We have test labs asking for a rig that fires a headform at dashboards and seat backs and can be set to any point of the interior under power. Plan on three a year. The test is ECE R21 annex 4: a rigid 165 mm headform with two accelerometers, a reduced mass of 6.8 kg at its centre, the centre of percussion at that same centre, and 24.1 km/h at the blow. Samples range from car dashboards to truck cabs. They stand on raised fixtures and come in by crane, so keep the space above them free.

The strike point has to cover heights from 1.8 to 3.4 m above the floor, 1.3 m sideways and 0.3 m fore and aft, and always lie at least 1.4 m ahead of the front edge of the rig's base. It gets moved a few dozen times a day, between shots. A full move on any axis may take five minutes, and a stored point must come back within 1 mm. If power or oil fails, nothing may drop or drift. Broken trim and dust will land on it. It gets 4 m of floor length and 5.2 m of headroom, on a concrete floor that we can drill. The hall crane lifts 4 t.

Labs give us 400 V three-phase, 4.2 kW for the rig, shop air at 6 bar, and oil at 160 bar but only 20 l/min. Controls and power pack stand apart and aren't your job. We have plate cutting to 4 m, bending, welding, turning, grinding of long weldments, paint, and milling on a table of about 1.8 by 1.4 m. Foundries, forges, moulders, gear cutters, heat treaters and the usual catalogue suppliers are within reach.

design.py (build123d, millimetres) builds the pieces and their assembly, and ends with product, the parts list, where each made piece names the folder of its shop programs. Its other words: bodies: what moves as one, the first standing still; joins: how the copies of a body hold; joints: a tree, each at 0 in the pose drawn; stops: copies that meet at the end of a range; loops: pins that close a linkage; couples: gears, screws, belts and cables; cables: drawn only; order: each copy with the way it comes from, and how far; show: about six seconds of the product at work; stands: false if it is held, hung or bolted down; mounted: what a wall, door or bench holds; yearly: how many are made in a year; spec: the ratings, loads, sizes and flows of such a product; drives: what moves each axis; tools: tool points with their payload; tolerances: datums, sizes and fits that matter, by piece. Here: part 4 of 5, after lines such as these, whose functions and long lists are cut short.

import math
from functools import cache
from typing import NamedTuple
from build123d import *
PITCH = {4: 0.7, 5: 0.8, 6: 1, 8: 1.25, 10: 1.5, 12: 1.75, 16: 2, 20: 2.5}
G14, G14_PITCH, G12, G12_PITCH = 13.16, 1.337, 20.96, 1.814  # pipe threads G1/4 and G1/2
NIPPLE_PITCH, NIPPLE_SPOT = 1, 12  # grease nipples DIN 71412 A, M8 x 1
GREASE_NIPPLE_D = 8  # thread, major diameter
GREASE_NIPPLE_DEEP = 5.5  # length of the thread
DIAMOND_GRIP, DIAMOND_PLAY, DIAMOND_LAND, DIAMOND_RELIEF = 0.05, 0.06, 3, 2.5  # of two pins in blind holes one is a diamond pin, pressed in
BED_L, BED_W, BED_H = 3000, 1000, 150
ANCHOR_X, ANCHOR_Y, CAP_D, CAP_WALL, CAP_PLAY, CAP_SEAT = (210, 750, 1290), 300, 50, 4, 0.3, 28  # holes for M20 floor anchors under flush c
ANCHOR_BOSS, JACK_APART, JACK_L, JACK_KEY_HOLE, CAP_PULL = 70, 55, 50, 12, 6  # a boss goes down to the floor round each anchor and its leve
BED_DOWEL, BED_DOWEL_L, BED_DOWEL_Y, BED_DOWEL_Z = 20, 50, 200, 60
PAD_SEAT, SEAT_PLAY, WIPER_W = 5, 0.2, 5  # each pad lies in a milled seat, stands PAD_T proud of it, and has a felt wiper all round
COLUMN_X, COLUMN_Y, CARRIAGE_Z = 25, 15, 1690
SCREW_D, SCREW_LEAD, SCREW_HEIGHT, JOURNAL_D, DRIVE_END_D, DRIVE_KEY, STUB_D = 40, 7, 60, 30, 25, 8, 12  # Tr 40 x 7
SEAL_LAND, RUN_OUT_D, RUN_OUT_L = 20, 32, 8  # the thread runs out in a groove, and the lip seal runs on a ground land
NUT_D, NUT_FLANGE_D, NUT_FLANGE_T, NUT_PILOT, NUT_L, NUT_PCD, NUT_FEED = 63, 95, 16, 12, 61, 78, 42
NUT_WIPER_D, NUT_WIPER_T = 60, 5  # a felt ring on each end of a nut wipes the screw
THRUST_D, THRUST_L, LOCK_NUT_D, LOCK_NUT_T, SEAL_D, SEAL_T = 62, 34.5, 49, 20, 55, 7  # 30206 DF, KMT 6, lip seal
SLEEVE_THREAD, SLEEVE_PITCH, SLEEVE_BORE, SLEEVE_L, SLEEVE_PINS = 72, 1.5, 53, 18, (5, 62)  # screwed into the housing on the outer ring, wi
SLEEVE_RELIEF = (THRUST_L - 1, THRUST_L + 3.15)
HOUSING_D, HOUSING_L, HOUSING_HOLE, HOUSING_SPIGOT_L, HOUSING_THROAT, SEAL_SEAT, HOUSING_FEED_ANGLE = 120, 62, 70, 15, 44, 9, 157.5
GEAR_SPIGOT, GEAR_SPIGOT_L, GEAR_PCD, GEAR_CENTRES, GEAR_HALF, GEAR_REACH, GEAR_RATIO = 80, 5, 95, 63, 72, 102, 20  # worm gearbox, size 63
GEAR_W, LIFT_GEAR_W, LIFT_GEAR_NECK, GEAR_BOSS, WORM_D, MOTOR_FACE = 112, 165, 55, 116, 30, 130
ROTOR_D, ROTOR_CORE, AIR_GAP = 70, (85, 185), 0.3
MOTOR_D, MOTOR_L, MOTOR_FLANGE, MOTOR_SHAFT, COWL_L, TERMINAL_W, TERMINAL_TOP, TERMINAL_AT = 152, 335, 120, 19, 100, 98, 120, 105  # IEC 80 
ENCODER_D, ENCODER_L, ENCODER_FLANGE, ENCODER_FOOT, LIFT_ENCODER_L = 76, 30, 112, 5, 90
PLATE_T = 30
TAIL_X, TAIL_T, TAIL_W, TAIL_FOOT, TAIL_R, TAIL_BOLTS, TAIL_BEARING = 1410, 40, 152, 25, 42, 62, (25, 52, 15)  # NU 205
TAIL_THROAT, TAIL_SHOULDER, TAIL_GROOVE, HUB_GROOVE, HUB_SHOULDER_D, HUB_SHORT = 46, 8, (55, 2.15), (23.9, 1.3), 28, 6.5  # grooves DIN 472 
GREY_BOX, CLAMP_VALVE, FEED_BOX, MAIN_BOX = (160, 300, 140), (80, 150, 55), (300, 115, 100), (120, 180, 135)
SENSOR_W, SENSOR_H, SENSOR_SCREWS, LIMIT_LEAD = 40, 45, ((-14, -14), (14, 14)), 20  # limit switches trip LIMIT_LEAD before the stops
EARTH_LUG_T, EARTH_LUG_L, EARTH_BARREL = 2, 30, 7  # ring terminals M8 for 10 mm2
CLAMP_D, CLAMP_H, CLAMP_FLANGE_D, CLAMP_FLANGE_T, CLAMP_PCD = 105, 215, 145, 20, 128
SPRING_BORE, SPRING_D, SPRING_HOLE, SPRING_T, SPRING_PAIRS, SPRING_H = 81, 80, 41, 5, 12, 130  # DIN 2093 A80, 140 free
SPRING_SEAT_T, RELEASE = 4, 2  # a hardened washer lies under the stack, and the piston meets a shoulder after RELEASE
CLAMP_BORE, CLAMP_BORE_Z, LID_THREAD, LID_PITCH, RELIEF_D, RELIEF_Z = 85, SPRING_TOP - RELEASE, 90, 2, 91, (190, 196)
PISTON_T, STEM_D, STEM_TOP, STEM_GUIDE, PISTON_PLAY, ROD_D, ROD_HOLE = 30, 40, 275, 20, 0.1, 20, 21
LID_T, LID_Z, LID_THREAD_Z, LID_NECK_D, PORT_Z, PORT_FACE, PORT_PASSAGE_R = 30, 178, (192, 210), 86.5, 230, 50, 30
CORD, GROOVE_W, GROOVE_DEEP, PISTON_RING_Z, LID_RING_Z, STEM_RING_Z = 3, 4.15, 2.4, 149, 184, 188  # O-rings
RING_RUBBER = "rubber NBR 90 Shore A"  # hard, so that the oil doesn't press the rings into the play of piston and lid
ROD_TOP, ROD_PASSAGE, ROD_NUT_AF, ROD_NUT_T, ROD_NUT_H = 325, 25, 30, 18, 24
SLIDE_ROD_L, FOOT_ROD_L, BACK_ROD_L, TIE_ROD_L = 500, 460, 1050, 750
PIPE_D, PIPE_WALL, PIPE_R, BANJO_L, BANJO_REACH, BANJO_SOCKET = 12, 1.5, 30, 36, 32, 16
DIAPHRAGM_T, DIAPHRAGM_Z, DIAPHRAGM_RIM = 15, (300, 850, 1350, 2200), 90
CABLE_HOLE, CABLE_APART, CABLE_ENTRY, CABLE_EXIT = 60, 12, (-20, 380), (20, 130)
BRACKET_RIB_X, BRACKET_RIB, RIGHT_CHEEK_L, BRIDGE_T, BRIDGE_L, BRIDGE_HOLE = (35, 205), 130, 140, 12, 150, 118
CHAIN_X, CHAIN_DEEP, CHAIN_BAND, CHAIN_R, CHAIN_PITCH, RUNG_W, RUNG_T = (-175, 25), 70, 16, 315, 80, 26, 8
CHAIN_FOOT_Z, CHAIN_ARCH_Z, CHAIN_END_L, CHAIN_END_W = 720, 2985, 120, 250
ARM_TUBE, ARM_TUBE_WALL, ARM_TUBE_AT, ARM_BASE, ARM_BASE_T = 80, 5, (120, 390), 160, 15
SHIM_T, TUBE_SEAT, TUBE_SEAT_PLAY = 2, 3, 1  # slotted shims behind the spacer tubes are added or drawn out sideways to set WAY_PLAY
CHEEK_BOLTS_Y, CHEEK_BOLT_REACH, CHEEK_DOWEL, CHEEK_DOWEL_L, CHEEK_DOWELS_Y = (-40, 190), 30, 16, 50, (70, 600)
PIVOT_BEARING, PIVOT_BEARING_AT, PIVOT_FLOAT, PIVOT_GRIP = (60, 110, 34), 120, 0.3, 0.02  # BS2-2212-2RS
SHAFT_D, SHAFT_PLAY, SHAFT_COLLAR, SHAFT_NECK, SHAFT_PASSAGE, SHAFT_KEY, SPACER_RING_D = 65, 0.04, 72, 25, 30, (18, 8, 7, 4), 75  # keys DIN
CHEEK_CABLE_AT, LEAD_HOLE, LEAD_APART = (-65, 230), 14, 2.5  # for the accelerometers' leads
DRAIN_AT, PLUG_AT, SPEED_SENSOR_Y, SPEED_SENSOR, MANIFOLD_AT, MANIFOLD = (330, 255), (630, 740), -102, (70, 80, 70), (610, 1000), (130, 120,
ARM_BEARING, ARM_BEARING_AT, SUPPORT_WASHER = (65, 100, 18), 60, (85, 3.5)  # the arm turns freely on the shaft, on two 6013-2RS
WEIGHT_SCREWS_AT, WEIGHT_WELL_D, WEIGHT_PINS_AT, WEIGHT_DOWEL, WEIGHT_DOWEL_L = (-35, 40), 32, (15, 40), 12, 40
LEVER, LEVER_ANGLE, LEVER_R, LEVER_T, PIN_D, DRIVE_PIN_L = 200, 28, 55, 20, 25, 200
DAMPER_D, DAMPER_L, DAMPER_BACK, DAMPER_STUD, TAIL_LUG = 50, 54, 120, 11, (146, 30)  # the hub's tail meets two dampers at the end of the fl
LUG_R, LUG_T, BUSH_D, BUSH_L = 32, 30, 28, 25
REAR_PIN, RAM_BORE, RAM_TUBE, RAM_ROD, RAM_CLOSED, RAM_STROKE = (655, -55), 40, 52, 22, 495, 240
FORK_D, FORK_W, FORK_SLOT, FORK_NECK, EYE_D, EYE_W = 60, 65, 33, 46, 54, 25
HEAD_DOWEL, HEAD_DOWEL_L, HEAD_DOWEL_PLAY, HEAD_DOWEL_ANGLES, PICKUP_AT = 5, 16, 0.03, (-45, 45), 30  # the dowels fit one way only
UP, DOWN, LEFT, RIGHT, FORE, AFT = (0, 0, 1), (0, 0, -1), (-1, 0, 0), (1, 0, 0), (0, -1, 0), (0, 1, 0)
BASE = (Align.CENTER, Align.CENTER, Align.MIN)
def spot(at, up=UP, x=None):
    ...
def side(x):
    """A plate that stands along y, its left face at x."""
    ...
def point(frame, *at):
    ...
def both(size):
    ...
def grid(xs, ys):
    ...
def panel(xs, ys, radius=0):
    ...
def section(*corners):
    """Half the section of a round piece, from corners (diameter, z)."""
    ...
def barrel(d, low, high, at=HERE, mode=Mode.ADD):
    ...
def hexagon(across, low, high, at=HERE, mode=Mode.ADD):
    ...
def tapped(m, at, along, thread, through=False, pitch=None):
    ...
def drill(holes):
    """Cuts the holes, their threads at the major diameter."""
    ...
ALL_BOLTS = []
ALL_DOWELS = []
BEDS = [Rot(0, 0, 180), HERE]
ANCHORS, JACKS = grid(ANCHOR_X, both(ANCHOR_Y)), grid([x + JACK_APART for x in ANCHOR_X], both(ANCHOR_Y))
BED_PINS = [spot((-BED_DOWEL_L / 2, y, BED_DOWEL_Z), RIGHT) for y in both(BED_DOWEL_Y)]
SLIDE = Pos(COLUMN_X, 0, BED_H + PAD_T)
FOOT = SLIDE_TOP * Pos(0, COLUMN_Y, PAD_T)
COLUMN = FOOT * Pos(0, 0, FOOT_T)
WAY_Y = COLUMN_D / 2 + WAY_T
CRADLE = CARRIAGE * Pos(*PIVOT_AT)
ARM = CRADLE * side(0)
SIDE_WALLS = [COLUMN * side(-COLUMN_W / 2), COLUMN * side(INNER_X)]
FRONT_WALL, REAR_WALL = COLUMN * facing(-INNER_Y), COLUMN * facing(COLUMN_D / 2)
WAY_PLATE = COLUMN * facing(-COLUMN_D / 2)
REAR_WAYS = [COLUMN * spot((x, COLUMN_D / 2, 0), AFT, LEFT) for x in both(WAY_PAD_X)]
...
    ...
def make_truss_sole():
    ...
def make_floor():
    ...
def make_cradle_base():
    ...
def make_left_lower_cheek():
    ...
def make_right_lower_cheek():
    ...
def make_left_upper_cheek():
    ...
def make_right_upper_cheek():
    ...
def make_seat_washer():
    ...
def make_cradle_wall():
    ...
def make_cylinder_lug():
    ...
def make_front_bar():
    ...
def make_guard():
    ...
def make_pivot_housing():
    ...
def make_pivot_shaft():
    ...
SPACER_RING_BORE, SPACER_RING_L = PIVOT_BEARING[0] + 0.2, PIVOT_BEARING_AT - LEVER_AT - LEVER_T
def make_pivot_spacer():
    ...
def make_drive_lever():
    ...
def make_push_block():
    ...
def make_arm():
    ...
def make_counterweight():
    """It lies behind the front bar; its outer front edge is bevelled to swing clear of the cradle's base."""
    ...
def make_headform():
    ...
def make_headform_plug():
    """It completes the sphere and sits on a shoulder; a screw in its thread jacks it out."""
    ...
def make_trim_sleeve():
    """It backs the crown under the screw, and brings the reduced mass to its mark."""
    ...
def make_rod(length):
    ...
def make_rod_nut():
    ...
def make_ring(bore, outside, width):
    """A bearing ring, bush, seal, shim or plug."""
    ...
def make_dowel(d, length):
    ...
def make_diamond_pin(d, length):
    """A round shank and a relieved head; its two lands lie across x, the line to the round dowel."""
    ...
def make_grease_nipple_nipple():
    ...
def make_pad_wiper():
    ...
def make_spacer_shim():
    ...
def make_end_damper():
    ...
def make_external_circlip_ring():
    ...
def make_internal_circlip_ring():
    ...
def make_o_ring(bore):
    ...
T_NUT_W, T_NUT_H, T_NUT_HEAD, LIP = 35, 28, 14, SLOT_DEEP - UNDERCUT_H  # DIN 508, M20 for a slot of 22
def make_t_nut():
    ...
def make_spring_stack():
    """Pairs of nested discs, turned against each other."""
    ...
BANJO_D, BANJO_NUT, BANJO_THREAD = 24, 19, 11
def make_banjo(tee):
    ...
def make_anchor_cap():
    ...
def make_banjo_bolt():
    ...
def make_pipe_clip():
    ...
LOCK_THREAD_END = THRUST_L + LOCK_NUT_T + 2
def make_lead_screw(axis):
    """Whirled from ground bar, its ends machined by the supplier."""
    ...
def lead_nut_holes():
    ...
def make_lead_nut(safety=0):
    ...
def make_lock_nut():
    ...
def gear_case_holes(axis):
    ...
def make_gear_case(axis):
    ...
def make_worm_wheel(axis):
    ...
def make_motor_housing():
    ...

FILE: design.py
@cache
def make_motor_cowl():
    with BuildPart() as cowl:
        barrel(MOTOR_D, MOTOR_L - COWL_L, MOTOR_L)
        fillet(cowl.edges().group_by(Axis.Z)[-1], 14)
        barrel(MOTOR_D - 22, MOTOR_L - COWL_L, MOTOR_L - 3, mode=Mode.SUBTRACT)
        with Locations((0, 0, MOTOR_L)):
            with PolarLocations(38, 12):
                Box(34, 7, 10, mode=Mode.SUBTRACT)  # air grille
    return cowl.part


@cache
def make_motor_rotor():
    with BuildPart() as rotor:
        barrel(MOTOR_SHAFT, -MOTOR_FACE - GEAR_HALF + 12, MOTOR_L - 10)
        barrel(ROTOR_D, *ROTOR_CORE)
        barrel(WORM_D, -MOTOR_FACE - 30, -MOTOR_FACE + 30)
        with Locations((0, 0, MOTOR_L - 26)):
            with PolarLocations(30, 7):
                Box(52, 3, 24)  # fan
    return rotor.part


ENCODER_HUB, SET_SCREW, SET_SCREW_L = 24, 4, 5
SET_SCREW_AT = spot((0, STUB_D / 2, 14), AFT)


@cache
def make_encoder_hub():
    with BuildPart() as hub:
        add(make_ring(STUB_D, ENCODER_HUB, ENCODER_L - 6))
        barrel(SET_SCREW, -1, ENCODER_HUB, SET_SCREW_AT, Mode.SUBTRACT)
    return hub.part


@cache
def make_set_screw(m, length, socket):
    with BuildPart() as screw:
        barrel(m, -length, 0)
        chamfer(screw.edges().group_by(Axis.Z)[0], min(0.12 * m, 0.6))
        hexagon(m / 2, -socket, 0, mode=Mode.SUBTRACT)
    return screw.part


@cache
def make_encoder(length):
    with BuildPart() as encoder:
        barrel(ENCODER_D, 0, length)
        if length > ENCODER_L:
            barrel(ENCODER_FLANGE, ENCODER_L, length)
            barrel(22, length, length + 30)
            barrel(12, length + 30, length + 50)
            with Locations(*ACROSS):
                Cylinder(7, length, align=BASE, mode=Mode.SUBTRACT)
        barrel(ENCODER_FLANGE, 0, ENCODER_FOOT)
        barrel(ENCODER_HUB + 0.2, 0, ENCODER_L - 4, mode=Mode.SUBTRACT)
        barrel(SET_SCREW + 2, 0, ENCODER_D, SET_SCREW_AT, Mode.SUBTRACT)
        drill(ENCODER_BOLTS[0].passages(ENCODERS[0]))
    return encoder.part


@cache
def make_limit_switch():
    with BuildPart() as switch:
        with BuildSketch():
            RectangleRounded(SENSOR_W, SENSOR_W, 3)
        extrude(amount=SENSOR_H)
        drill(LIMIT_BOLTS[0].some(0, 2).passages(LIMITS[0]))
    return switch.part


@cache
def make_earth_lug():
    with BuildPart() as lug:
        with BuildSketch():
            Circle(8)
            add(panel((0, EARTH_LUG_L), both(EARTH_BARREL / 2)))
            Circle(4.2, mode=Mode.SUBTRACT)
        extrude(amount=EARTH_LUG_T)
        barrel(EARTH_BARREL, EARTH_LUG_L / 2, EARTH_LUG_L, side(0) * Pos(0, EARTH_BARREL / 2 + 0.5))
    return lug.part


POWER_D, BUS_D, LEAD_D, PICKUP_LEAD_D, HOSE_D, CLAMP_HOSE_D, CONDUIT_D = 12, 10, 6, 3, 22, 14, 48
HOSE_R = 110  # on the axis of a compact two-braid hose, SAE 100R16 DN12 for 240 bar, whose least bend radius is 90


@cache
def make_grommet(hole, *cables):
    """A slit rubber plug that is squeezed in its hole and grips the cables (x, diameter)."""
    with BuildPart() as grommet:
        revolve(section((0, -20), (hole - 1, -20), (hole + 0.6, -17), (hole + 0.6, 0), (hole + 10, 0), (hole + 10, 4), (0, 4)))
        for x, d in cables:
            barrel(d, -20, 4, Pos(x, 0), Mode.SUBTRACT)
    return grommet.part


def lugged_box(size, joint, frame):
    """A closed box with a lid, and a lug for each of its screws."""
    with BuildPart() as box:
        with BuildSketch():
            RectangleRounded(*size[:2], 6)
        extrude(amount=size[2])
        with BuildSketch(Plane.XY.offset(size[2] - 22)):
            Rectangle(*size[:2])
            RectangleRounded(size[0] - 4, size[1] - 4, 4, mode=Mode.SUBTRACT)
        extrude(amount=3, mode=Mode.SUBTRACT)
        with Locations(*[frame.inverse() * seat for seat in joint.seats]):
            Box(EAR + 2, EAR + 2, EAR_T, align=BASE)
        drill(joint.passages(frame))
    return box.part


def make_terminal_box():
    with BuildPart() as box:
        add(lugged_box(GREY_BOX, GREY_BOX_BOLTS, GREY_BOX_AT))
        drill(STOP_BUTTON_BOLTS.threads(GREY_BOX_AT))
    return box.part


def make_feed_box():
    return lugged_box(FEED_BOX, FEED_BOX_BOLTS, FEED_BOX_AT)


def make_distributor():
    return lugged_box(MAIN_BOX, MAIN_BOX_BOLTS, MAIN_BOX_AT)


def make_stop_button_box():
    with BuildPart() as box:
        with BuildSketch():
            RectangleRounded(68, 68, 6)
        extrude(amount=STOP_BUTTON_BOLTS.grip)
        drill(STOP_BUTTON_BOLTS.passages(STOP_BUTTON_AT))
    return box.part


def make_stop_button_head():
    with BuildPart() as head:
        barrel(40, 73, 92)
        fillet(head.edges().group_by(Axis.Z)[-1], 8)
        barrel(29, STOP_BUTTON_BOLTS.grip, 73)
    return head.part


def make_clamp_valve():
    width, height, deep = CLAMP_VALVE
    with BuildPart() as valve:
        with Locations((0, -height / 4, 0)):
            Box(width, height / 2, deep, align=BASE)
        barrel(44, 0, height / 2, spot((-14, 0, deep / 2), AFT))  # solenoid
        barrel(26, 0, height / 3, spot((25, 0, deep / 2), AFT))  # pressure switch
        drill(CLAMP_VALVE_BOLTS.passages(CLAMP_VALVE_AT))
    return valve.part


ACCUMULATOR_THREAD = 22
HOSE_TAILS = [[(-35, y, z) for y, z in tail] for tail in (((70, 30), (140, 30), (140, -20), (85, -70)), ((70, 70), (172, 70), (172, -35), (106, -95)))]
RAM_TAIL_OUT, RAM_TAIL_DOWN = 55, 60  # swept steel elbows turn the cylinder's hoses down behind the arm
RAM_TAILS = [[(-MANIFOLD[0] / 2 - out, -20 - down, z) for out, down in ((0, 0), (RAM_TAIL_OUT, 0), (RAM_TAIL_OUT, RAM_TAIL_DOWN))] for z in (50, 90)]


def make_valve_block():
    long, high, wide = MANIFOLD
    with BuildPart() as block:
        Box(long, high, wide, align=BASE)
        with Locations((30, high / 2 + 30, 95)):
            Box(60, 60, 80)  # servo valve
        barrel(46, 0, 30, spot((30, high / 2 + 60, 95), AFT))
        for z, tail in zip((30, 70), RAM_TAILS):
            hexagon(27, 0, 20, spot((-35, high / 2, z), AFT))  # supply and return
            hexagon(27, 0, 16, spot(tail[0], LEFT))  # load-holding and shock valves
        for tail in HOSE_TAILS + RAM_TAILS:
            with BuildLine() as path:
                FilletPolyline(*tail, radius=28)
            with BuildSketch(Plane(tail[0], z_dir=Vector(tail[1]) - Vector(tail[0]))):
                Circle(8)
            sweep(path=path.wire())
        barrel(ACCUMULATOR_THREAD, -18, 0, MANIFOLD_FACE.inverse() * ACCUMULATOR, Mode.SUBTRACT)
        drill(MANIFOLD_BOLTS.passages(MANIFOLD_FACE))
    return block.part


def make_accumulator():
    with BuildPart() as vessel:
        barrel(136, 24, 260)
        fillet(vessel.edges().filter_by(GeomType.CIRCLE), 55)
        hexagon(41, 0, 26)
        barrel(ACCUMULATOR_THREAD, -14, 0)
        barrel(28, 260, 280)
    return vessel.part


def make_speed_sensor():
    wide, long, high = SPEED_SENSOR
    with BuildPart() as sensor:
        with Locations((wide / 2 - 12, 0, 0)):
            Box(wide, long - 10, high, align=BASE)
        chamfer(sensor.edges().filter_by(Axis.X), 3)
        drill(SPEED_SENSOR_BOLTS.passages(SPEED_SENSOR_AT))
    return sensor.part


def make_test_socket():
    upright = spot((0, 0, 19), AFT)
    with BuildPart() as socket:
        Box(64, 30, PLUG_BOLTS.grip, align=BASE)
        barrel(32, -50, 45, upright)
        barrel(20, -65, 70, upright)
        drill(PLUG_BOLTS.passages(PLUG_FACE))
    return socket.part


def make_sensor_socket():
    with BuildPart() as socket:
        barrel(50, 0, 28)
        fillet(socket.edges().group_by(Axis.Z)[-1], 8)
        barrel(78, 0, SOCKET_BOLTS.grip)
        drill(SOCKET_BOLTS.passages(SOCKET_AT))
    return socket.part


def make_drain_elbow():
    """A banjo with a collecting tube; it is held by its bolt, and need not be turned."""
    leg = spot((0, 0, BANJO_L - 10), FORE)
    with BuildPart() as elbow:
        barrel(BANJO_D, 0, BANJO_L)
        barrel(18, 0, 150, leg)
        barrel(14, 0, 146, leg, Mode.SUBTRACT)
        barrel(G14 + 0.2, 0, BANJO_L, mode=Mode.SUBTRACT)
    return elbow.part


RAM_BASE, RAM_PISTON, RAM_GLAND, RAM_FRONT = 20, 40, 60, RAM_CLOSED - FORK_NECK - 8

def make_cylinder_barrel():
    with BuildPart() as tube:
        barrel(FORK_D, -FORK_W / 2, FORK_W / 2, spot((0, 0, 0), AFT))
        Box(FORK_NECK, FORK_W, 0.8 * FORK_D, align=(Align.MIN, Align.CENTER, Align.CENTER))
        Box(2 * (LUG_R + 4), FORK_SLOT, FORK_D + 2, mode=Mode.SUBTRACT)
        barrel(PIN_D + 0.05, -FORK_W, FORK_W, spot((0, 0, 0), AFT), Mode.SUBTRACT)
        barrel(RAM_TUBE, FORK_NECK, RAM_FRONT, side(0))
        for x in RAM_PORTS:
            barrel(30, 0, RAM_TUBE / 2 + 12, Pos(x, 0, 0))
        barrel(RAM_BORE, FORK_NECK + RAM_BASE, RAM_FRONT - RAM_GLAND, side(0), Mode.SUBTRACT)
        barrel(RAM_ROD + 0.1, RAM_FRONT - RAM_GLAND, RAM_FRONT, side(0), Mode.SUBTRACT)
    return tube.part


def make_cylinder_rod():
    tail = FORK_NECK + RAM_BASE
    with BuildPart() as rod:
        barrel(EYE_D, -EYE_W / 2, EYE_W / 2, spot((RAM_CLOSED, 0, 0), AFT))  # the eye comes with its bush
        barrel(RAM_ROD, tail, RAM_CLOSED, side(0))
        barrel(PIN_D + 0.05, -EYE_W, EYE_W, spot((RAM_CLOSED, 0, 0), AFT), Mode.SUBTRACT)
        barrel(RAM_BORE - 0.1, tail, tail + RAM_PISTON, side(0))
    return rod.part


@cache
def make_fork_pin():
    """Shoulder screw ISO 7379."""
    with BuildPart() as pin:
        revolve(section((0, 16), (34, 16), (36, 15), (36, 0), (PIN_D - 0.04, 0), (PIN_D - 0.04, -FORK_W + 0.5), (PIN_D - 1, -FORK_W), (ROD_D, -FORK_W), (ROD_D, -FORK_W - 26), (ROD_D - 2, -FORK_W - 27), (0, -FORK_W - 27)))
        hexagon(12, 7, 16, mode=Mode.SUBTRACT)
    return pin.part


@cache
def make_shaft_key():
    with BuildPart() as key:
        with BuildSketch():
            SlotOverall(*SHAFT_KEY[:2])
        extrude(amount=SHAFT_KEY[2])
    return key.part


@cache
def make_accelerometer():
    with BuildPart() as pickup:
        hexagon(13, -16, 0)
        barrel(5, 0, 6)
    return pickup.part


def chain_station(s):
    """The frame at s along the chain from its foot; x points out of the loop."""
    rise, arch = CHAIN_ARCH_Z - CHAIN_FOOT_Z, math.pi * CHAIN_R
    angle = math.degrees(min(max(s - rise, 0), arch) / CHAIN_R)
    return Pos(CHAIN_FAR - CHAIN_R, CHAIN_ARCH_Z) * Rot(0, 0, angle) * Pos(CHAIN_R, min(s - rise, 0) + max(s - rise - arch, 0))


CHAIN_L = 2 * CHAIN_ARCH_Z - CHAIN_FOOT_Z - CHAIN_HEAD_Z + math.pi * CHAIN_R


def chain_run(band, first, last, bracket, joint):
    """Links between two stations, with an end bracket."""
    width, half = CHAIN_X[1] - CHAIN_X[0], CHAIN_DEEP / 2
    links = [chain_station(s) for s in range(CHAIN_END_L + CHAIN_PITCH // 2, int(CHAIN_L) - CHAIN_END_L, CHAIN_PITCH) if first + RUNG_W / 2 < s < last - RUNG_W / 2]
    with BuildPart() as chain:
        for z in (0, width - CHAIN_BAND):
            extrude(Pos(0, 0, z) * band, amount=CHAIN_BAND, dir=UP)
        with Locations(*[link * Pos(x, 0, 1) for link in links for x in both(half - RUNG_T / 2 - 2)]):
            Box(RUNG_T, RUNG_W, width - 2, align=BASE)
        with Locations(chain_station(bracket) * Pos(half - RUNG_T / 2, 0, width / 2)):
            Box(RUNG_T, CHAIN_END_L, CHAIN_END_W)
        with Locations(*[link * Pos(0, CHAIN_PITCH / 2, z) for link in links for z in (0, width)]):
            Cylinder(14, 6, mode=Mode.SUBTRACT)  # link pins
        drill(joint.passages(CHAIN))
    return chain.part


FALLING_RUN = CHAIN_ARCH_Z - CHAIN_HEAD_Z


def make_chain_fixed_run():
    half = CHAIN_DEEP / 2
    with BuildSketch() as band:
        with Locations((CHAIN_FAR - CHAIN_R, CHAIN_ARCH_Z)):
            Circle(CHAIN_R + half)
            Circle(CHAIN_R - half, mode=Mode.SUBTRACT)
            Rectangle(4 * CHAIN_R, 2 * CHAIN_R, align=(Align.CENTER, Align.MAX), mode=Mode.SUBTRACT)
        add(panel((CHAIN_FAR - half, CHAIN_FAR + half), (CHAIN_FOOT_Z, CHAIN_ARCH_Z)))
    return chain_run(band.face(), 0, CHAIN_L - FALLING_RUN, CHAIN_END_L / 2, CHAIN_FOOT_BOLTS)


def make_chain_moving_run():
    band = panel((CHAIN_NEAR - CHAIN_DEEP / 2, CHAIN_NEAR + CHAIN_DEEP / 2), (CHAIN_HEAD_Z, CHAIN_ARCH_Z))
    return chain_run(band, CHAIN_L - FALLING_RUN, CHAIN_L, CHAIN_L - CHAIN_END_L / 2, CHAIN_HEAD_BOLTS)


# ---------------------------------------------------------------- assembly
THRUST_MID, PIVOT_MID, TAIL_MID, ARM_MID = 50, 82, 38, 86  # where the rings of each bearing part
SAFETY_NUT_L = 45
NUT_WIPERS = [nut * Pos(0, 0, z) for nut, more in zip(NUTS, (0, 0, SAFETY_NUT_L)) for z in (-NUT_PILOT - NUT_WIPER_T, NUT_L + more)]
PIVOT_SEATS = [ARM * spot((0, 0, s * PIVOT_BEARING_AT), (0, 0, s)) for s in (-1, 1)]
ARM_SEATS = [ARM * spot((0, 0, s * ARM_BEARING_AT), (0, 0, s)) for s in (-1, 1)]

if __name__ == "__main__":
    assembly = Compound(children=[
        BEDS[0] * make_left_bed(),  # Left bed-1
        BEDS[1] * make_right_bed(),  # Right bed-1
        BED_PINS[0] * make_dowel(BED_DOWEL, BED_DOWEL_L),  # Bed dowel-1
        BED_PINS[1] * make_diamond_pin(BED_DOWEL, BED_DOWEL_L),  # Bed diamond pin-1
        *[bed * Pos(*at, BED_H - CAP_SEAT) * make_anchor_cap() for bed in BEDS for at in ANCHORS],  # Anchor cap
        *[bed * Pos(*at, JACK_L) * make_set_screw(20, JACK_L, 19.5) for bed in BEDS for at in JACKS],  # Levelling screw
        DRIVE_BLOCK * make_drive_block(),  # Drive block-1
        DRIVE_DISC * make_drive_disc(),  # Drive disc-1
        TAIL * make_tail_bracket(),  # Tail bracket-1
        TAIL_SEAT * make_ring(TAIL_MID + 0.4, *TAIL_BEARING[1:]),  # Tail bearing outer ring-1
        TAIL_SEAT * make_ring(TAIL_BEARING[0], TAIL_MID, TAIL_BEARING[2]),  # Tail bearing inner ring-1
        TAIL_SEAT * Pos(0, 0, TAIL_BEARING[2]) * make_internal_circlip_ring(),  # Tail circlip-1
        FEED_BOX_AT * make_feed_box(),  # Feed box-1
        FEED_BLOCK_AT * make_feed_block(),  # Feed block-1

        DRIVES[0] * make_lead_screw(0),  # Travel screw-1
        DRIVES[1] * make_lead_screw(1),  # Cross screw-1
        DRIVES[2] * make_lead_screw(2),  # Lift screw-1
        NUTS[0] * make_lead_nut(),  # Travel nut-1
        NUTS[1] * make_lead_nut(),  # Cross nut-1
        NUTS[2] * make_lead_nut(SAFETY_NUT_L),  # Lift nut-1
        *[place * make_ring(SCREW_D, NUT_WIPER_D, NUT_WIPER_T) for place in NUT_WIPERS],  # Nut wiper
        *[drive * make_bearing_housing() for drive in DRIVES],  # Bearing housing
        *[place * make_grease_nipple_nipple() for place in [nut * NUT_NIPPLE for nut in NUTS] + [drive * HOUSING_NIPPLE for drive in DRIVES]],  # Drive nipple
        *[drive * Pos(0, 0, -SEAL_SEAT) * make_ring(SCREW_D, SEAL_D, SEAL_T) for drive in DRIVES],  # Lip seal
        *[drive * make_ring(THRUST_MID + 0.4, THRUST_D, THRUST_L) for drive in DRIVES],  # Thrust bearing outer ring
        *[drive * make_ring(JOURNAL_D, THRUST_MID, THRUST_L) for drive in DRIVES],  # Thrust bearing inner ring
        *[drive * Pos(0, 0, THRUST_L) * make_lock_nut() for drive in DRIVES],  # Lock nut
        *[drive * Pos(0, 0, THRUST_L) * make_bearing_sleeve() for drive in DRIVES],  # Bearing sleeve
        *[gear * make_gear_case(0) for gear in GEARS[:2]],  # Gear case
        *[gear * make_worm_wheel(0) for gear in GEARS[:2]],  # Worm wheel
        *[motor * make_motor_housing() for motor in MOTORS[:2]],  # Motor housing
        *[motor * make_motor_cowl() for motor in MOTORS[:2]],  # Motor cowl
        *[motor * make_motor_rotor() for motor in MOTORS[:2]],  # Motor rotor
        GEARS[2] * make_gear_case(2),  # Lift gear case-1
        GEARS[2] * make_worm_wheel(2),  # Lift worm wheel-1
        MOTORS[2] * make_motor_housing(),  # Lift motor housing-1
        MOTORS[2] * make_motor_cowl(),  # Lift motor cowl-1
        MOTORS[2] * make_motor_rotor(),  # Lift motor rotor-1
        *[face * Pos(0, 0, -HUB_SHORT) * make_external_circlip_ring() for face in ENCODERS[:3]],  # Hub circlip
        *[ENCODERS[k] * make_encoder(ENCODER_L) for k in (0, 1, 3)],  # Encoder
        *[ENCODERS[k] * make_encoder_hub() for k in (0, 1, 3)],  # Encoder hub
        ENCODERS[2] * make_encoder(LIFT_ENCODER_L),  # Lift encoder-1
        ENCODERS[2] * make_encoder_hub(),  # Lift encoder hub-1
        *[face * SET_SCREW_AT * Pos(0, 0, SET_SCREW_L) * make_set_screw(SET_SCREW, SET_SCREW_L, 2) for face in ENCODERS],  # Encoder set screw
        *[limit * make_limit_switch() for limit in LIMITS],  # Limit switch
        *[earth * make_earth_lug() for earth in EARTHS],  # Earth lug
        *[place * make_grommet(CABLE_HOLE, (CABLE_APART, POWER_D), (-CABLE_APART, LEAD_D)) for place in GROMMETS],  # Column grommet
        LEAD_GROMMET * make_grommet(LEAD_HOLE, *grid(both(LEAD_APART), [PICKUP_LEAD_D])),  # Lead grommet-1

        SLIDE * make_slide(),  # Slide-1
        *[pad * make_way_pad() for pad in PADS],  # Way pad
        *[pad * Pos(0, 0, PAD_SEAT) * make_pad_wiper() for pad in PADS],  # Pad wiper
        *[place * make_grease_nipple_nipple() for place in SLIDE_NIPPLES + FOOT_NIPPLES + FRONT_NIPPLES + BACK_NIPPLES],  # Pad nipple
        *[key * make_guide_key() for key in SLIDE_KEYS + FOOT_KEYS + FRONT_KEYS],  # Guide key
        NUT_PLATES[0] * make_travel_nut_plate(),  # Travel nut plate-1
        CROSS_PLATE * make_cross_plate(),  # Cross plate-1
        STAND * make_box_stand(),  # Box stand-1
        GREY_BOX_AT * make_terminal_box(),  # Terminal box-1
        STOP_BUTTON_AT * make_stop_button_box(),  # Emergency stop box-1
        STOP_BUTTON_AT * make_stop_button_head(),  # Emergency stop head-1
        CLAMP_VALVE_AT * make_clamp_valve(),  # Clamp valve-1

        *[clamp * make_clamp_body() for clamp in CLAMPS],  # Clamp body
        *[clamp * make_clamp_flange() for clamp in CLAMPS],  # Clamp flange
        *[clamp * make_ring(SPRING_HOLE, SPRING_D + 0.5, SPRING_SEAT_T) for clamp in CLAMPS],  # Thrust washer
        *[clamp * Pos(0, 0, SPRING_SEAT_T) * make_spring_stack() for clamp in CLAMPS],  # Disc spring stack
        *[clamp * make_clamp_piston() for clamp in CLAMPS],  # Clamp piston
        *[clamp * make_clamp_lid() for clamp in CLAMPS],  # Clamp lid
        *[clamp * Pos(0, 0, PISTON_RING_Z) * make_o_ring(80) for clamp in CLAMPS],  # Piston seal
        *[clamp * Pos(0, 0, LID_RING_Z) * make_o_ring(80) for clamp in CLAMPS],  # Lid seal
        *[clamp * Pos(0, 0, STEM_RING_Z) * make_o_ring(39) for clamp in CLAMPS],  # Stem seal
        *[clamp * Pos(0, 0, STEM_TOP) * make_rod_nut() for clamp in CLAMPS],  # Clamp nut
        *[clamp * Pos(0, 0, ROD_TOP) * make_rod(SLIDE_ROD_L) for clamp in SLIDE_CLAMPS],  # Slide clamp rod
        *[clamp * Pos(0, 0, ROD_TOP) * make_rod(FOOT_ROD_L) for clamp in FOOT_CLAMPS],  # Foot clamp rod
        *[clamp * Pos(0, 0, ROD_TOP) * make_rod(BACK_ROD_L) for clamp in BACK_CLAMPS],  # Back clamp rod
        *[place * make_t_nut() for place in T_NUTS],  # T-nut
        *[BANJOS[k] * make_banjo(True) for k in TEES],  # Banjo tee
        *[BANJOS[k] * make_banjo(False) for k in ELBOWS],  # Banjo elbow
        *[banjo * make_banjo_bolt() for banjo in BANJOS + [DRAIN]],  # Banjo bolt
        *[pipe_from(k, AFT) * make_lobe_pipe() for k in (0, 3)],  # Lobe pipe
        *[pipe_from(k, AFT) * Rot(0, 0, turn) * make_jog_pipe() for k, turn in ((1, 180), (4, 0))],  # Jog pipe
        Pos(COLUMN_X, 0, 0) * make_front_pipe(),  # Front pipe-1
        *[pipe_from(k, AFT) * make_short_foot_pipe() for k in (6, 9)],  # Short foot pipe
        *[pipe_from(k, AFT) * make_long_foot_pipe() for k in (7, 10)],  # Long foot pipe
        *[pipe_from(k, UP) * make_back_pipe() for k in (12, 14)],  # Back pipe
        *[clip * make_pipe_clip() for clip in CLIPS],  # Pipe clip

        FOOT * make_foot(),  # Foot-1
        *[wall * make_side_wall() for wall in SIDE_WALLS],  # Side wall
        FRONT_WALL * make_front_wall(),  # Front wall-1
        REAR_WALL * make_rear_wall(),  # Rear wall-1
        *[COLUMN * Pos(0, 0, z) * make_diaphragm() for z in DIAPHRAGM_Z],  # Diaphragm
        TOP_PLATE * make_top_plate(),  # Top plate-1
        *[gusset * make_gusset() for gusset in GUSSETS],  # Gusset
        WAY_PLATE * make_way_plate(),  # Way plate-1
        *[strip * make_rear_way() for strip in REAR_WAYS],  # Rear way
        LIFT_BASE * make_lift_base(),  # Lift base-1
        LIFT_CHEEKS[0] * make_left_lift_cheek(),  # Left lift cheek-1
        LIFT_CHEEKS[1] * make_right_lift_cheek(),  # Right lift cheek-1
        LIFT_BRIDGE * make_lift_bridge(),  # Lift bridge-1
        *[LIFT_BASE * Pos(0, -WAY_Y, 0) * side(x) * make_lift_rib() for x in BRACKET_RIB_X],  # Lift rib
        CHAIN_BASE * make_chain_base(),  # Chain base-1
        CHAIN_BASE * Pos(0, 0, ARM_BASE_T) * make_chain_arm(),  # Chain arm-1
        UPRIGHT * make_chain_upright(),  # Chain upright-1
        MAIN_BOX_AT * make_distributor(),  # Distributor-1
        OIL_BLOCK_AT * make_oil_manifold(),  # Oil manifold-1
        CHAIN * make_chain_fixed_run(),  # Energy chain fixed run-1
        CHAIN * make_chain_moving_run(),  # Energy chain moving run-1

        FRONT_PLATE * make_front_plate(),  # Front plate-1
        BACK_PLATE * make_back_plate(),  # Back plate-1
        STOP_LUG_AT * make_stop_lug(),  # Stop lug-1
        *[tie * Pos(0, 0, TUBE_SEAT - PLATE_T - SHIM_T - SPACER_L) * make_spacer_tube() for tie in TIES],  # Spacer tube
        *[tie * Pos(0, 0, TUBE_SEAT - PLATE_T - SHIM_T) * Rot(0, 0, 180 * (x < 0)) * make_spacer_shim() for tie, (x, _) in zip(TIES, TUBE_SPOTS)],  # Spacer shim
        *[tie * Pos(0, 0, (TIE_ROD_L - TIE_SPAN) / 2) * make_rod(TIE_ROD_L) for tie in TIES],  # Tie rod
        *[tie * spot((0, 0, -TIE_SPAN), DOWN) * make_rod_nut() for tie in TIES + BACK_CLAMPS],  # Front nut
        *[tie * make_rod_nut() for tie in TIES],  # Back nut
        NUT_PLATES[1] * make_lift_nut_plate(),  # Lift nut plate-1
        SIDE_PLATE * make_side_bracket(),  # Side bracket-1
        DUCT * make_duct(),  # Duct-1
        MOUNT * make_chain_mount(),  # Chain mount-1
        *[truss * make_truss() for truss in TRUSSES],  # Truss
        *[post * make_truss_post() for post in POSTS],  # Truss post
        *[sole * make_truss_sole() for sole in SOLES],  # Truss sole
        FLOOR * make_floor(),  # Floor-1

        CRADLE_BASE * make_cradle_base(),  # Cradle base-1
        CHEEKS[0] * make_left_lower_cheek(),  # Left lower cheek-1
        CHEEKS[1] * make_right_lower_cheek(),  # Right lower cheek-1
        CHEEKS[0] * make_left_upper_cheek(),  # Left upper cheek-1
        CHEEKS[1] * make_right_upper_cheek(),  # Right upper cheek-1
        *[place * make_dowel(CHEEK_DOWEL, CHEEK_DOWEL_L) for place in CHEEK_PINS[0]],  # Cheek dowel
        *[place * make_diamond_pin(CHEEK_DOWEL, CHEEK_DOWEL_L) for place in CHEEK_PINS[1]],  # Cheek diamond pin
        *[seat * make_seat_washer() for seat in SEAT_WASHERS],  # Seat washer
        *[dowel * Pos(0, 0, -CHEEK_DOWEL_L / 2) * make_dowel(CHEEK_DOWEL, CHEEK_DOWEL_L) for dowel in WALL_DOWELS[::2]],  # Wall dowel
        *[dowel * Pos(0, 0, -CHEEK_DOWEL_L / 2) * make_diamond_pin(CHEEK_DOWEL, CHEEK_DOWEL_L) for dowel in WALL_DOWELS[1::2]],  # Wall diamond pin
        CRADLE_WALL * make_cradle_wall(),  # Cradle wall-1
        CRADLE * side(-LUG_T / 2) * Pos(*REAR_PIN) * make_cylinder_lug(),  # Cylinder lug-1
        FRONT_BAR * make_front_bar(),  # Front bar-1
        GUARD * make_guard(),  # Guard-1
        *[cup * make_pivot_housing() for cup in CUPS],  # Pivot housing
        *[seat * make_ring(PIVOT_MID + 0.4, *PIVOT_BEARING[1:]) for seat in PIVOT_SEATS],  # Pivot bearing outer ring
        *[seat * make_ring(PIVOT_BEARING[0], PIVOT_MID, PIVOT_BEARING[2]) for seat in PIVOT_SEATS],  # Pivot bearing inner ring
        MANIFOLD_FACE * make_valve_block(),  # Valve block-1
        ACCUMULATOR * make_accumulator(),  # Accumulator-1
        SPEED_SENSOR_AT * make_speed_sensor(),  # Speed sensor-1
        PLUG_FACE * make_test_socket(),  # Test socket-1
        SOCKET_AT * make_sensor_socket(),  # Sensor socket-1
        DRAIN * make_drain_elbow(),  # Drain elbow-1
        RAM * make_cylinder_barrel(),  # Cylinder barrel-1
        RAM * Pos(RAM_OUT, 0, 0) * make_cylinder_rod(),  # Cylinder rod-1
        FORK_PIN * make_fork_pin(),  # Fork pin-1
        FORK_PIN * spot((0, 0, -FORK_W), DOWN) * make_rod_nut(),  # Fork nut-1
        ARM * Pos(*REAR_PIN, -BUSH_L / 2) * make_ring(PIN_D + 0.02, BUSH_D, BUSH_L),  # Lug bush-1

        YOKE * make_pivot_shaft(),  # Pivot shaft-1
        *[YOKE * key * make_shaft_key() for key in SHAFT_KEYS],  # Shaft key
        *[seat * Pos(0, 0, -SPACER_RING_L) * make_pivot_spacer() for seat in PIVOT_SEATS],  # Pivot spacer
        *[lever * make_drive_lever() for lever in LEVERS],  # Drive lever
        *[block * make_push_block() for block in PUSH_BLOCKS],  # Push block
        *[damper * make_end_damper() for damper in DAMPERS],  # End damper
        YOKE * Pos(*EYE, -DRIVE_PIN_L / 2) * make_dowel(PIN_D, DRIVE_PIN_L),  # Drive pin-1

        *[seat * Pos(0, 0, ARM_BEARING[2]) * make_ring(SHAFT_D + 0.2, *SUPPORT_WASHER) for seat in ARM_SEATS],  # Support washer
        *[seat * make_ring(ARM_BEARING[0], ARM_MID, ARM_BEARING[2]) for seat in ARM_SEATS],  # Arm bearing inner ring
        *[seat * make_ring(ARM_MID + 0.4, *ARM_BEARING[1:]) for seat in ARM_SEATS],  # Arm bearing outer ring

        ARM * make_arm(),  # Arm-1
        WEIGHT * Pos(*WEIGHT_PINS[0], -WEIGHT_DOWEL_L / 2) * make_dowel(WEIGHT_DOWEL, WEIGHT_DOWEL_L),  # Counterweight dowel-1
        WEIGHT * spot((*WEIGHT_PINS[1], -WEIGHT_DOWEL_L / 2), UP, AFT) * make_diamond_pin(WEIGHT_DOWEL, WEIGHT_DOWEL_L),  # Counterweight diamond pin-1
        WEIGHT * make_counterweight(),  # Counterweight-1
        *[HEADFORM * Pos(*at, -HEAD_DOWEL_L / 2) * make_dowel(HEAD_DOWEL, HEAD_DOWEL_L) for at in HEAD_DOWELS],  # Headform dowel
        HEADFORM * make_headform(),  # Headform-1
        HEADFORM * make_trim_sleeve(),  # Trim sleeve-1
        *[pickup * make_accelerometer() for pickup in PICKUPS],  # Accelerometer
        HEADFORM * make_headform_plug(),  # Headform plug-1

        *DISC_DOWELS.fitted(),  # Drive disc dowel
        *TAIL_DOWELS.fitted(),  # Tail bracket dowel
        *CROSS_PLATE_DOWELS.fitted(),  # Cross plate dowel
        *TRAVEL_PLATE_DOWELS.fitted(),  # Travel nut plate dowel
        *LIFT_PLATE_DOWELS.fitted(),  # Lift nut plate dowel
        *LIFT_BASE_DOWELS.fitted(),  # Lift base dowel
        *CRADLE_DOWELS.fitted(),  # Cradle dowel

        *JOINT_BOLTS.fitted(),  # Bed joint screw
        *SLIDE_CLAMP_BOLTS.fitted(),  # Slide clamp screw
        *FOOT_CLAMP_BOLTS.fitted(),  # Foot clamp screw
        *BACK_CLAMP_BOLTS.fitted(),  # Back clamp screw
        *SLIDE_PAD_BOLTS.fitted(),  # Slide pad screw
        *FOOT_PAD_BOLTS.fitted(),  # Foot pad screw
        *FRONT_PAD_BOLTS.fitted(),  # Front pad screw
        *BACK_PAD_BOLTS.fitted(),  # Back pad screw
        *SLIDE_KEY_BOLTS.fitted(),  # Slide key screw
        *FOOT_KEY_BOLTS.fitted(),  # Foot key screw
        *FRONT_KEY_BOLTS.fitted(),  # Front key screw
        *DISC_BOLTS.fitted(),  # Drive disc screw
        *TAIL_SCREWS.fitted(),  # Tail bracket screw
        *CROSS_PLATE_BOLTS.fitted(),  # Cross plate screw
        *HOUSING_BOLTS[0].fitted(),  # Travel housing screw
        *HOUSING_BOLTS[1].fitted(),  # Cross housing screw
        *HOUSING_BOLTS[2].fitted(),  # Lift housing screw
        *GEAR_BOLTS[0].fitted(),  # Travel gearbox screw
        *GEAR_BOLTS[1].fitted(),  # Cross gearbox screw
        *GEAR_BOLTS[2].fitted(),  # Lift gearbox screw
        *ENCODER_BOLTS[0].fitted(),  # Travel encoder screw
        *ENCODER_BOLTS[1].fitted(),  # Cross encoder screw
        *ENCODER_BOLTS[2].fitted(),  # Lift encoder screw
        *ENCODER_BOLTS[3].fitted(),  # Swing encoder screw
        *NUT_BOLTS[0].fitted(),  # Travel nut screw
        *NUT_BOLTS[1].fitted(),  # Cross nut screw
        *NUT_BOLTS[2].fitted(),  # Lift nut screw
        *TRAVEL_PLATE_BOLTS.fitted(),  # Travel nut plate screw
        *LIFT_PLATE_BOLTS.fitted(),  # Lift nut plate screw
        *LIFT_BASE_BOLTS.fitted(),  # Lift base screw
        *BRIDGE_BOLTS.fitted(),  # Lift bridge screw
        *UPPER_STOPS.fitted(),  # Upper stop screw
        *STOP_LUG_BOLTS.fitted(),  # Stop lug screw
        *POST_BOLTS.fitted(),  # Truss post screw
        *SOLE_BOLTS.fitted(),  # Truss sole screw
        *SIDE_BOLTS.fitted(),  # Side bracket screw
        *DUCT_BOLTS.fitted(),  # Duct screw
        *MOUNT_BOLTS.fitted(),  # Chain mount screw
        *CHAIN_HEAD_BOLTS.fitted(),  # Chain head screw
        *CHAIN_FOOT_BOLTS.fitted(),  # Chain foot screw
        *CHAIN_BASE_BOLTS.fitted(),  # Chain bracket screw
        *CRADLE_BOLTS.fitted(),  # Cradle screw
        *CHEEK_FOOT_BOLTS.fitted(),  # Cheek foot screw
        *BAR_BOLTS.fitted(),  # Front bar screw
        *WALL_BOLTS.fitted(),  # Cradle wall screw
        *CHEEK_BOLTS[0].fitted(),  # Short cheek screw
        *CHEEK_BOLTS[1].fitted(),  # Long cheek screw
        *CUP_BOLTS.fitted(),  # Pivot housing screw
        *GUARD_BOLTS.fitted(),  # Guard screw
        *HEAD_BOLT.fitted(),  # Headform screw
        *WEIGHT_BOLTS.fitted(),  # Counterweight screw
        *LEVER_BOLTS[0].fitted(),  # Left lever screw
        *LEVER_BOLTS[1].fitted(),  # Right lever screw
        *STAND_BOLTS.fitted(),  # Box stand screw
        *GREY_BOX_BOLTS.fitted(),  # Terminal box screw
        *FEED_BOX_BOLTS.fitted(),  # Feed box screw
        *MAIN_BOX_BOLTS.fitted(),  # Distributor screw
        *FEED_BLOCK_BOLTS.fitted(),  # Feed block screw
        *OIL_BLOCK_BOLTS.fitted(),  # Oil manifold screw
        *STOP_BUTTON_BOLTS.fitted(),  # Stop button screw
        *CLAMP_VALVE_BOLTS.fitted(),  # Clamp valve screw
        *MANIFOLD_BOLTS.fitted(),  # Valve block screw
        *LIMIT_BOLTS[0].fitted(),  # Travel limit screw
        *LIMIT_BOLTS[1].fitted(),  # Cross limit screw
        *LIMIT_BOLTS[2].fitted(),  # Lift limit screw
        *SPEED_SENSOR_BOLTS.fitted(),  # Speed sensor screw
        *PLUG_BOLTS.fitted(),  # Test socket screw
        *SOCKET_BOLTS.fitted(),  # Sensor socket screw
        *EARTH_BOLTS.fitted(),  # Earth screw
        *CLIP_BOLTS.fitted(),  # Pipe clip screw
    ])


# ---------------------------------------------------------------- product
S355, C45, IRON, ALUMINIUM, BRONZE, TUBE_STEEL = "structural steel S355", "steel C45", "cast iron", "aluminium 6061-T6", "phosphor bronze", "mild steel S235"
BLUE, PALE_BLUE, DARK_BLUE, BLACK, GREY, YELLOW = "#4a6dbd paint", "#6a84c8 paint", "#1c459e paint", "black paint", "#9b9c88 paint", "#efd31c paint"
BARE_IRON, BLACKENED = "#7a7268 oiled cast iron", "blackened steel"
MADE = [
    (IRON, BARE_IRON, ["Left bed", "Right bed"]),
    (IRON, BLUE, ["Slide"]),  # painted first; its top is then ground bare and oiled
    (S355, BLACK, ["Drive block", "Drive disc", "Tail bracket", "Cross plate", "Chain base", "Chain upright", "Drive lever"]),
    (S355, BLUE, ["Travel nut plate", "Foot", "Side wall", "Front wall", "Rear wall", "Diaphragm", "Top plate", "Gusset", "Lift base", "Left lift cheek", "Right lift cheek", "Lift bridge", "Lift rib", "Back plate"]),
    (S355, PALE_BLUE, ["Front plate", "Lift nut plate", "Side bracket", "Truss", "Truss post", "Truss sole", "Floor"]),
    (S355, DARK_BLUE, ["Cradle base", "Cradle wall", "Cylinder lug", "Front bar"]),
    (S355, "ground steel", ["Way plate", "Rear way"]),
    (S355, GREY, ["Box stand"]),
    (S355, BLACKENED, ["Clamp body", "Clamp flange", "Oil manifold", "Feed block", "Counterweight"]),
    (TUBE_STEEL, DARK_BLUE, ["Guard"]),
    (TUBE_STEEL, BLACK, ["Chain arm", "Chain mount"]),
    (TUBE_STEEL, BLACKENED, ["Spacer tube"]),
    (TUBE_STEEL, "zinc steel", ["Lobe pipe", "Jog pipe", "Front pipe", "Short foot pipe", "Long foot pipe", "Back pipe"]),
    (C45, BLACKENED, ["Bearing housing", "Bearing sleeve", "Clamp lid", "Pivot housing", "Pivot spacer", "Seat washer", "Stop lug", "Push block", "Trim sleeve"]),
    ("alloy steel 42CrMo4", "bright steel", ["Clamp piston", "Pivot shaft"]),
    (BRONZE, "bronze", ["Way pad", "Guide key"]),
    (ALUMINIUM, DARK_BLUE, ["Left lower cheek", "Right lower cheek", "Left upper cheek", "Right upper cheek"]),
    (ALUMINIUM, "aluminium", ["Headform"]),
    (ALUMINIUM, YELLOW, ["Headform plug"]),
    ("aluminium 6063-T6", "#e4e6e2 paint", ["Duct"]),
    ("aluminium A356", YELLOW, ["Arm"]),  # heat treated to T6
]


def bought(what, material, finish, grams, threads=()):
    return {"bought": what, "material": material, "finish": finish, "grams": grams, "threads": list(threads)}


def male(d, pitch, low, high):
    return {"male": True, "d": d, "pitch": pitch, "from": [0, 0, low], "to": [0, 0, high]}


def female(holes):
    return [{"male": False, "d": h.tap, "pitch": h.pitch, "from": list(h.at), "to": list(Vector(h.at) + Vector(h.along) * h.thread)} for h in holes if h.tap]


def geared_motor(names, axis, what):
    sizes = (("aluminium", BLUE, 4600, female(gear_case_holes(axis))), ("bronze", "blackened steel", 1500), ("aluminium", BLUE, 12500), ("steel", BLUE, 400), ("steel", "steel", 4000))
    return {name: bought(what, *size) for name, size in zip(names, sizes)}


def lead_screw(name, axis, more=""):
    what = f"lead screw Tr 40 x 7, whirled, {SCREW_LENGTHS[axis]:.0f} long, machined ends with a ground seal land 40 x {SEAL_LAND}, with flanged bronze nut{more}"
    return {f"{name} screw": bought(what, C45, "bright steel", round(8.2 * SCREW_LENGTHS[axis] + 800), [male(JOURNAL_D, 1.5, THRUST_L, LOCK_THREAD_END)]),
            f"{name} nut": bought(what, "bronze CuSn12", "bronze", 1700, female(lead_nut_holes()))}


def diamond_pin(d, length, grams):
    return bought(f"diamond locating pin, hardened, shank {d + DIAMOND_GRIP} x {length // 2}, head {d - DIAMOND_PLAY} x {length // 2} with lands of {DIAMOND_LAND}", "steel", "ground steel", grams)


def bearing(name, what, grams):
    return {f"{name} {ring} ring": bought(what, "bearing steel 100Cr6", "ground steel", grams / 2) for ring in ("outer", "inner")}


GEARED = "worm gearbox size 63, 20:1, with IEC 80 brake motor 400 V {} kW 1400 rpm, brake 24 V 8 N m"
MOTOR_KW = (1.1, 1.1, 0.75)  # the lift's motor is too weak to buckle its long screw
MOTOR_PARTS = ["Gear case", "Worm wheel", "Motor housing", "Motor cowl", "Motor rotor"]
LIFT_MOTOR_PARTS = [f"Lift {name.lower()}" for name in MOTOR_PARTS]
ENCODER, LIFT_ENCODER = "hollow-shaft absolute multi-turn encoder 24 V, bore 12", "hollow-shaft absolute multi-turn encoder 24 V in a hood, bore 12"
HUB_THREAD = female([tapped(SET_SCREW, point(SET_SCREW_AT, 0, 0, 0), AFT, (ENCODER_HUB - STUB_D) / 2, True)])
ENERGY_CHAIN = f"energy chain, open links, {CHAIN_X[1] - CHAIN_X[0]} x {CHAIN_DEEP}, bend radius {CHAIN_R}, {CHAIN_L:.0f} long, with end brackets"
CYLINDER, STOP_STATION = f"hydraulic cylinder {RAM_BORE}/{RAM_ROD} x {RAM_STROKE}, cushioned, with leak-oil port, fork and bushed eye for 25 mm pins, 250 bar", "boxed emergency stop button 24 V, two break contacts"
PIECES = {
    **{name: {"folder": name.lower().replace(" ", "_"), "material": material, "finish": finish} for material, finish, names in MADE for name in names},
    **{joint.name: {"bought": f"ISO4762 M{joint.m}x{joint.length}", "finish": BLACKENED if "stop screw" in joint.name else "zinc steel"} for joint in ALL_BOLTS},
    **{pins.name: {"bought": f"ISO2338 {pins.d}x{pins.length}"} for pins in ALL_DOWELS},
    **lead_screw("Travel", 0), **lead_screw("Cross", 1), **lead_screw("Lift", 2, " and safety nut"),
    **geared_motor(MOTOR_PARTS, 0, GEARED.format(MOTOR_KW[0])), **geared_motor(LIFT_MOTOR_PARTS, 2, GEARED.format(MOTOR_KW[2]) + ", cubic case with long flange"),
    **bearing("Thrust bearing", "matched pair of taper roller bearings 30206 DF with lubrication groove, 30 x 62 x 34.5", 480),
    **bearing("Pivot bearing", "sealed spherical roller bearing BS2-2212-2RS, 60 x 110 x 34", 1300),
    **bearing("Arm bearing", "sealed ball bearing 6013-2RS, clearance C3, 65 x 100 x 18", 440),
    **bearing("Tail bearing", "cylindrical roller bearing NU 205, 25 x 52 x 15", 140),
    "Tail circlip": {**bought("bore circlip DIN 472 52 x 2, groove 55 x 2.15", "spring steel", "blackened spring steel", 8.768), "flexible": True},
    "Hub circlip": {**bought("shaft circlip DIN 471 25 x 1.2, groove 23.9 x 1.3", "spring steel", "blackened spring steel", 1.838), "flexible": True},
    "Bed dowel": {"bought": f"ISO2338 {BED_DOWEL}x{BED_DOWEL_L}"}, "Cheek dowel": {"bought": f"ISO2338 {CHEEK_DOWEL}x{CHEEK_DOWEL_L}"},
    "Wall dowel": {"bought": f"ISO2338 {CHEEK_DOWEL}x{CHEEK_DOWEL_L}"}, "Headform dowel": {"bought": f"ISO2338 {HEAD_DOWEL}x{HEAD_DOWEL_L}"},
    "Bed diamond pin": diamond_pin(BED_DOWEL, BED_DOWEL_L, 96), **{f"{name} diamond pin": diamond_pin(CHEEK_DOWEL, CHEEK_DOWEL_L, 61) for name in ("Cheek", "Wall")},
    "Counterweight dowel": {"bought": f"ISO2338 {WEIGHT_DOWEL}x{WEIGHT_DOWEL_L}"}, "Counterweight diamond pin": diamond_pin(WEIGHT_DOWEL, WEIGHT_DOWEL_L, 27),
    "Slide clamp rod": {"bought": f"ROD M20x{SLIDE_ROD_L}"}, "Foot clamp rod": {"bought": f"ROD M20x{FOOT_ROD_L}"},
    "Back clamp rod": {"bought": f"ROD M20x{BACK_ROD_L}", "finish": BLACKENED}, "Tie rod": {"bought": f"ROD M20x{TIE_ROD_L}"},
    **{name: {"bought": "ISO7040 M20"} for name in ("Clamp nut", "Front nut", "Back nut", "Fork nut")},
    "Piston seal": {"bought": "ORING 80x3", "material": RING_RUBBER}, "Lid seal": {"bought": "ORING 80x3", "material": RING_RUBBER}, "Stem seal": {"bought": "ORING 39x3", "material": RING_RUBBER},
    "Drive pin": {"bought": f"ISO2338 {PIN_D}x{DRIVE_PIN_L}"}, "Levelling screw": {"bought": f"ISO4026 M20x{JACK_L}"},
    **{name: bought("grease nipple M8x1, DIN 71412 A, straight", "zinc steel", "zinc steel", 4.4, [male(GREASE_NIPPLE_D, NIPPLE_PITCH, -GREASE_NIPPLE_DEEP, 0)]) for name in ("Pad nipple", "Drive nipple")},
    "Pad wiper": bought("self-adhesive felt wiper strip 5 x 12, 420 long, squeezed to 10", "felt", "#5a5750 felt", 8),
    "Nut wiper": bought("self-adhesive felt wiper ring for a screw Tr 40 x 7, 60 across, 5 thick", "felt", "#5a5750 felt", 3),
    "Anchor cap": bought("flush cover cup 50 x 28 for an M20 anchor nut, with pulling thread M6", "steel", BARE_IRON, 165, female([tapped(CAP_PULL, (0, 0, CAP_SEAT), DOWN, CAP_WALL, True)])),
    "Lip seal": bought("rotary shaft seal 40 x 55 x 7, type A", "rubber NBR", "black rubber", 16),
    "Lock nut": bought("precision lock nut KMT 6, M30 x 1.5, 49 x 20, with three locking pins, 160 kN", "steel", "steel", 170, female([tapped(JOURNAL_D, (0, 0, 0), UP, LOCK_NUT_T, True, 1.5)])),
    "T-nut": bought("T-slot nut DIN 508, M20 x 22", "steel", BLACKENED, 160, female([tapped(20, (0, 0, -LIP - T_NUT_HEAD), UP, T_NUT_H, True)])),
    "Disc spring stack": bought("disc spring stack, 24 x DIN 2093 A80 in nested pairs, 140 free, 46 kN at 130", "spring steel", "dark grey steel", 3500),
    "Thrust washer": bought("hardened thrust washer 41 x 80.5 x 4, 55 HRC", "bearing steel 100Cr6", "ground steel", 118),
    "Banjo tee": bought("banjo tee G1/4 with cutting rings for 12 mm tube, 250 bar", "steel", "zinc steel", 150),
    "Banjo elbow": bought("banjo elbow G1/4 with cutting ring for 12 mm tube, 250 bar", "steel", "zinc steel", 110),
    "Banjo bolt": bought("banjo bolt G1/4 with sealing edges", "steel", "zinc steel", 50, [male(G14, G14_PITCH, -BANJO_THREAD, 0)]),
    "Spacer shim": bought("pack of slotted alignment shims 35 x 35, slot 21, from 0.05 to 1 thick, 2 in all", "stainless steel", "steel", 9),
    "Earth lug": bought("ring terminal M8 for 10 mm2", "copper", "tin", 7),
    "Column grommet": bought("slit cable entry grommet for a 60 hole, grips cables of 12 and 6", "rubber EPDM", "black rubber", 75),
    "Lead grommet": bought("slit cable grommet for a 14 hole, grips two leads of 3", "rubber EPDM", "black rubber", 5),
    "Pipe clip": bought("pipe clip for 12 mm tube", "PP", "#26485a plastic", 15),
    "Encoder": bought(ENCODER, "aluminium", BLACK, 350), "Encoder hub": bought(ENCODER, "stainless steel", "steel", 60, HUB_THREAD),
    "Lift encoder": bought(LIFT_ENCODER, "aluminium", "#e4e6e2 paint", 750), "Lift encoder hub": bought(LIFT_ENCODER, "stainless steel", "steel", 60, HUB_THREAD),
    "Encoder set screw": {"bought": f"ISO4026 M{SET_SCREW}x{SET_SCREW_L}"},
    "Limit switch": bought("inductive limit switch 40 x 40, 24 V, range 20 mm", "PBT", "black plastic", 130),
    "Feed box": bought("feed box with keyed power and signal sockets, 400 V 16 A", "steel", BLACK, 3500),
    "Distributor": bought("terminal enclosure 120 x 180 x 135 with terminals, 400 V 16 A", "steel", BLACK, 2500),
    "Terminal box": bought("terminal box 160 x 300 x 140 with 24 V field-bus terminals", "steel", GREY, 4000, female(STOP_BUTTON_BOLTS.threads(GREY_BOX_AT))),
    "Emergency stop box": bought(STOP_STATION, "ABS", "yellow plastic", 125), "Emergency stop head": bought(STOP_STATION, "PA6", "red plastic", 15),
    "Clamp valve": bought("3/2 poppet valve 24 V 30 W, vented when off, with pressure switch, 160 bar", "steel", "#6f7f8c paint", 2600),
    "Valve block": bought("valve block with servo valve 24 V, 150 l/min, two load-holding valves, two shock valves set to 210 bar and dump valve, 250 bar", "aluminium", "aluminium", 8500,
                          female([tapped(ACCUMULATOR_THREAD, point(MANIFOLD_FACE.inverse() * ACCUMULATOR, 0, 0, 0), AFT, 18, True, 1.5)])),
    "Accumulator": bought("diaphragm accumulator 2 l, 210 bar, filled with nitrogen to 90 bar", "steel", BLACK, 6500, [male(ACCUMULATOR_THREAD, 1.5, -14, 0)]),
    "Cylinder barrel": bought(CYLINDER, "steel", BLACK, 4800), "Cylinder rod": bought(CYLINDER, "steel", "chrome", 1800),
    "Fork pin": bought("shoulder screw 25 x 65, M20, ISO 7379, 12.9", "steel", BLACKENED, 420, [male(ROD_D, PITCH[20], -FORK_W - 27, -FORK_W)]),
    "Lug bush": bought("wrapped composite bush 25 x 28 x 25", "bronze and PTFE on steel", "bronze", 24),
    "Shaft key": bought("parallel key DIN 6885 A 8 x 7 x 18", C45, "steel", 7),
    "Support washer": bought("support washer DIN 988 S 65 x 85 x 3.5", "spring steel", "steel", 64),
    "End damper": bought("elastomer end-stop damper 50 x 54, 115 J in 22 of stroke, with its M12 screw", "TPE", "black rubber", 110, [male(12, PITCH[12], -DAMPER_STUD, 0)]),
    "Drain elbow": bought("leak-oil banjo G1/4 with a capped collecting tube 18", "steel", "zinc steel", 200),
    "Speed sensor": bought("optical speed sensor 24 V", "aluminium", "#77746e paint", 450),
    "Test socket": bought("trigger socket with plug, 24 V", "brass", "#3c3c3a paint", 300),
    "Sensor socket": bought("keyed panel socket for the measuring leads, with cap", "PA6", "black plastic", 90),
    "Accelerometer": bought("accelerometer 500 g, stud M5", "titanium", "steel", 10, [male(5, PITCH[5], 0, 6)]),
    "Energy chain fixed run": bought(ENERGY_CHAIN, "PA6-GF30", "black plastic", 10500), "Energy chain moving run": bought(ENERGY_CHAIN, "PA6-GF30", "black plastic", 2600),
}
PIECES["Clamp lid"]["threads"] = [male(LID_THREAD, LID_PITCH, *LID_THREAD_Z)]
PIECES["Clamp body"]["threads"] = female([tapped(LID_THREAD, (0, 0, CLAMP_H), DOWN, CLAMP_H - RELIEF_Z[1], True, LID_PITCH)])
PIECES["Bearing sleeve"]["threads"] = [male(SLEEVE_THREAD, SLEEVE_PITCH, 0, SLEEVE_L)]
PIECES["Bearing housing"]["threads"] = female([tapped(SLEEVE_THREAD, (0, 0, HOUSING_STEP), DOWN, HOUSING_STEP - SLEEVE_RELIEF[1], True, SLEEVE_PITCH)])


def copies(name, *numbers):
    return [f"{name}-{n}" for n in numbers or (1,)]


def span(name, first, last):
    return copies(name, *range(first, last + 1))


def one(*names):
    return [f"{name}-1" for name in names]


def screws(*joints):
    return [copy for joint in joints for copy in span(joint.name, 1, len(joint.seats))]


def pad_parts(first, last):
    return [copy for name in ("Way pad", "Pad wiper", "Pad nipple") for copy in span(name, first, last)]


def pairs(*names):
    return [copy for name in names for copy in span(name, 1, 2)]


def drive_parts(axis):
    """The five parts of an axis's geared motor."""
    return one(*LIFT_MOTOR_PARTS) if axis == 2 else [f"{name}-{axis + 1}" for name in MOTOR_PARTS]


AXES = ("travel", "cross", "lift")
ENCODER_PARTS = [["Encoder-1", "Encoder hub-1"], ["Encoder-2", "Encoder hub-2"], ["Lift encoder-1", "Lift encoder hub-1"], ["Encoder-3", "Encoder hub-3"]]
BANJO_NAMES = [f"Banjo elbow-{ELBOWS.index(k) + 1}" if k in ELBOWS else f"Banjo tee-{TEES.index(k) + 1}" for k in range(len(CLAMPS))]
PIPES = {"Lobe pipe-1": (0, 1), "Jog pipe-1": (1, 2), "Lobe pipe-2": (3, 4), "Jog pipe-2": (4, 5), "Short foot pipe-1": (6, 7), "Long foot pipe-1": (7, 8),
         "Short foot pipe-2": (9, 10), "Long foot pipe-2": (10, 11), "Back pipe-1": (12, 13), "Back pipe-2": (14, 15), "Front pipe-1": (0, 3)}


def drive_frame(axis):
    """What stands still in a screw drive."""
    case, _, motor, cowl, _ = drive_parts(axis)
    rings = [f"{name}-{axis + 1}" for name in ("Bearing housing", "Lip seal", "Thrust bearing outer ring", "Bearing sleeve")]
    return [*rings, f"Drive nipple-{axis + 4}", case, motor, cowl, ENCODER_PARTS[axis][0], *screws(HOUSING_BOLTS[axis], GEAR_BOLTS[axis], ENCODER_BOLTS[axis])]


def clamp_parts(first, last):
    names = ("Clamp body", "Clamp flange", "Thrust washer", "Disc spring stack", "Clamp piston", "Clamp lid", "Piston seal", "Lid seal", "Stem seal", "Clamp nut", "Banjo bolt")
    return [copy for name in names for copy in span(name, first, last)] + BANJO_NAMES[first - 1 : last] + [pipe for pipe, ends in PIPES.items() if first <= ends[0] + 1 <= last]


BODIES = {
    "bed": one("Left bed", "Right bed"),
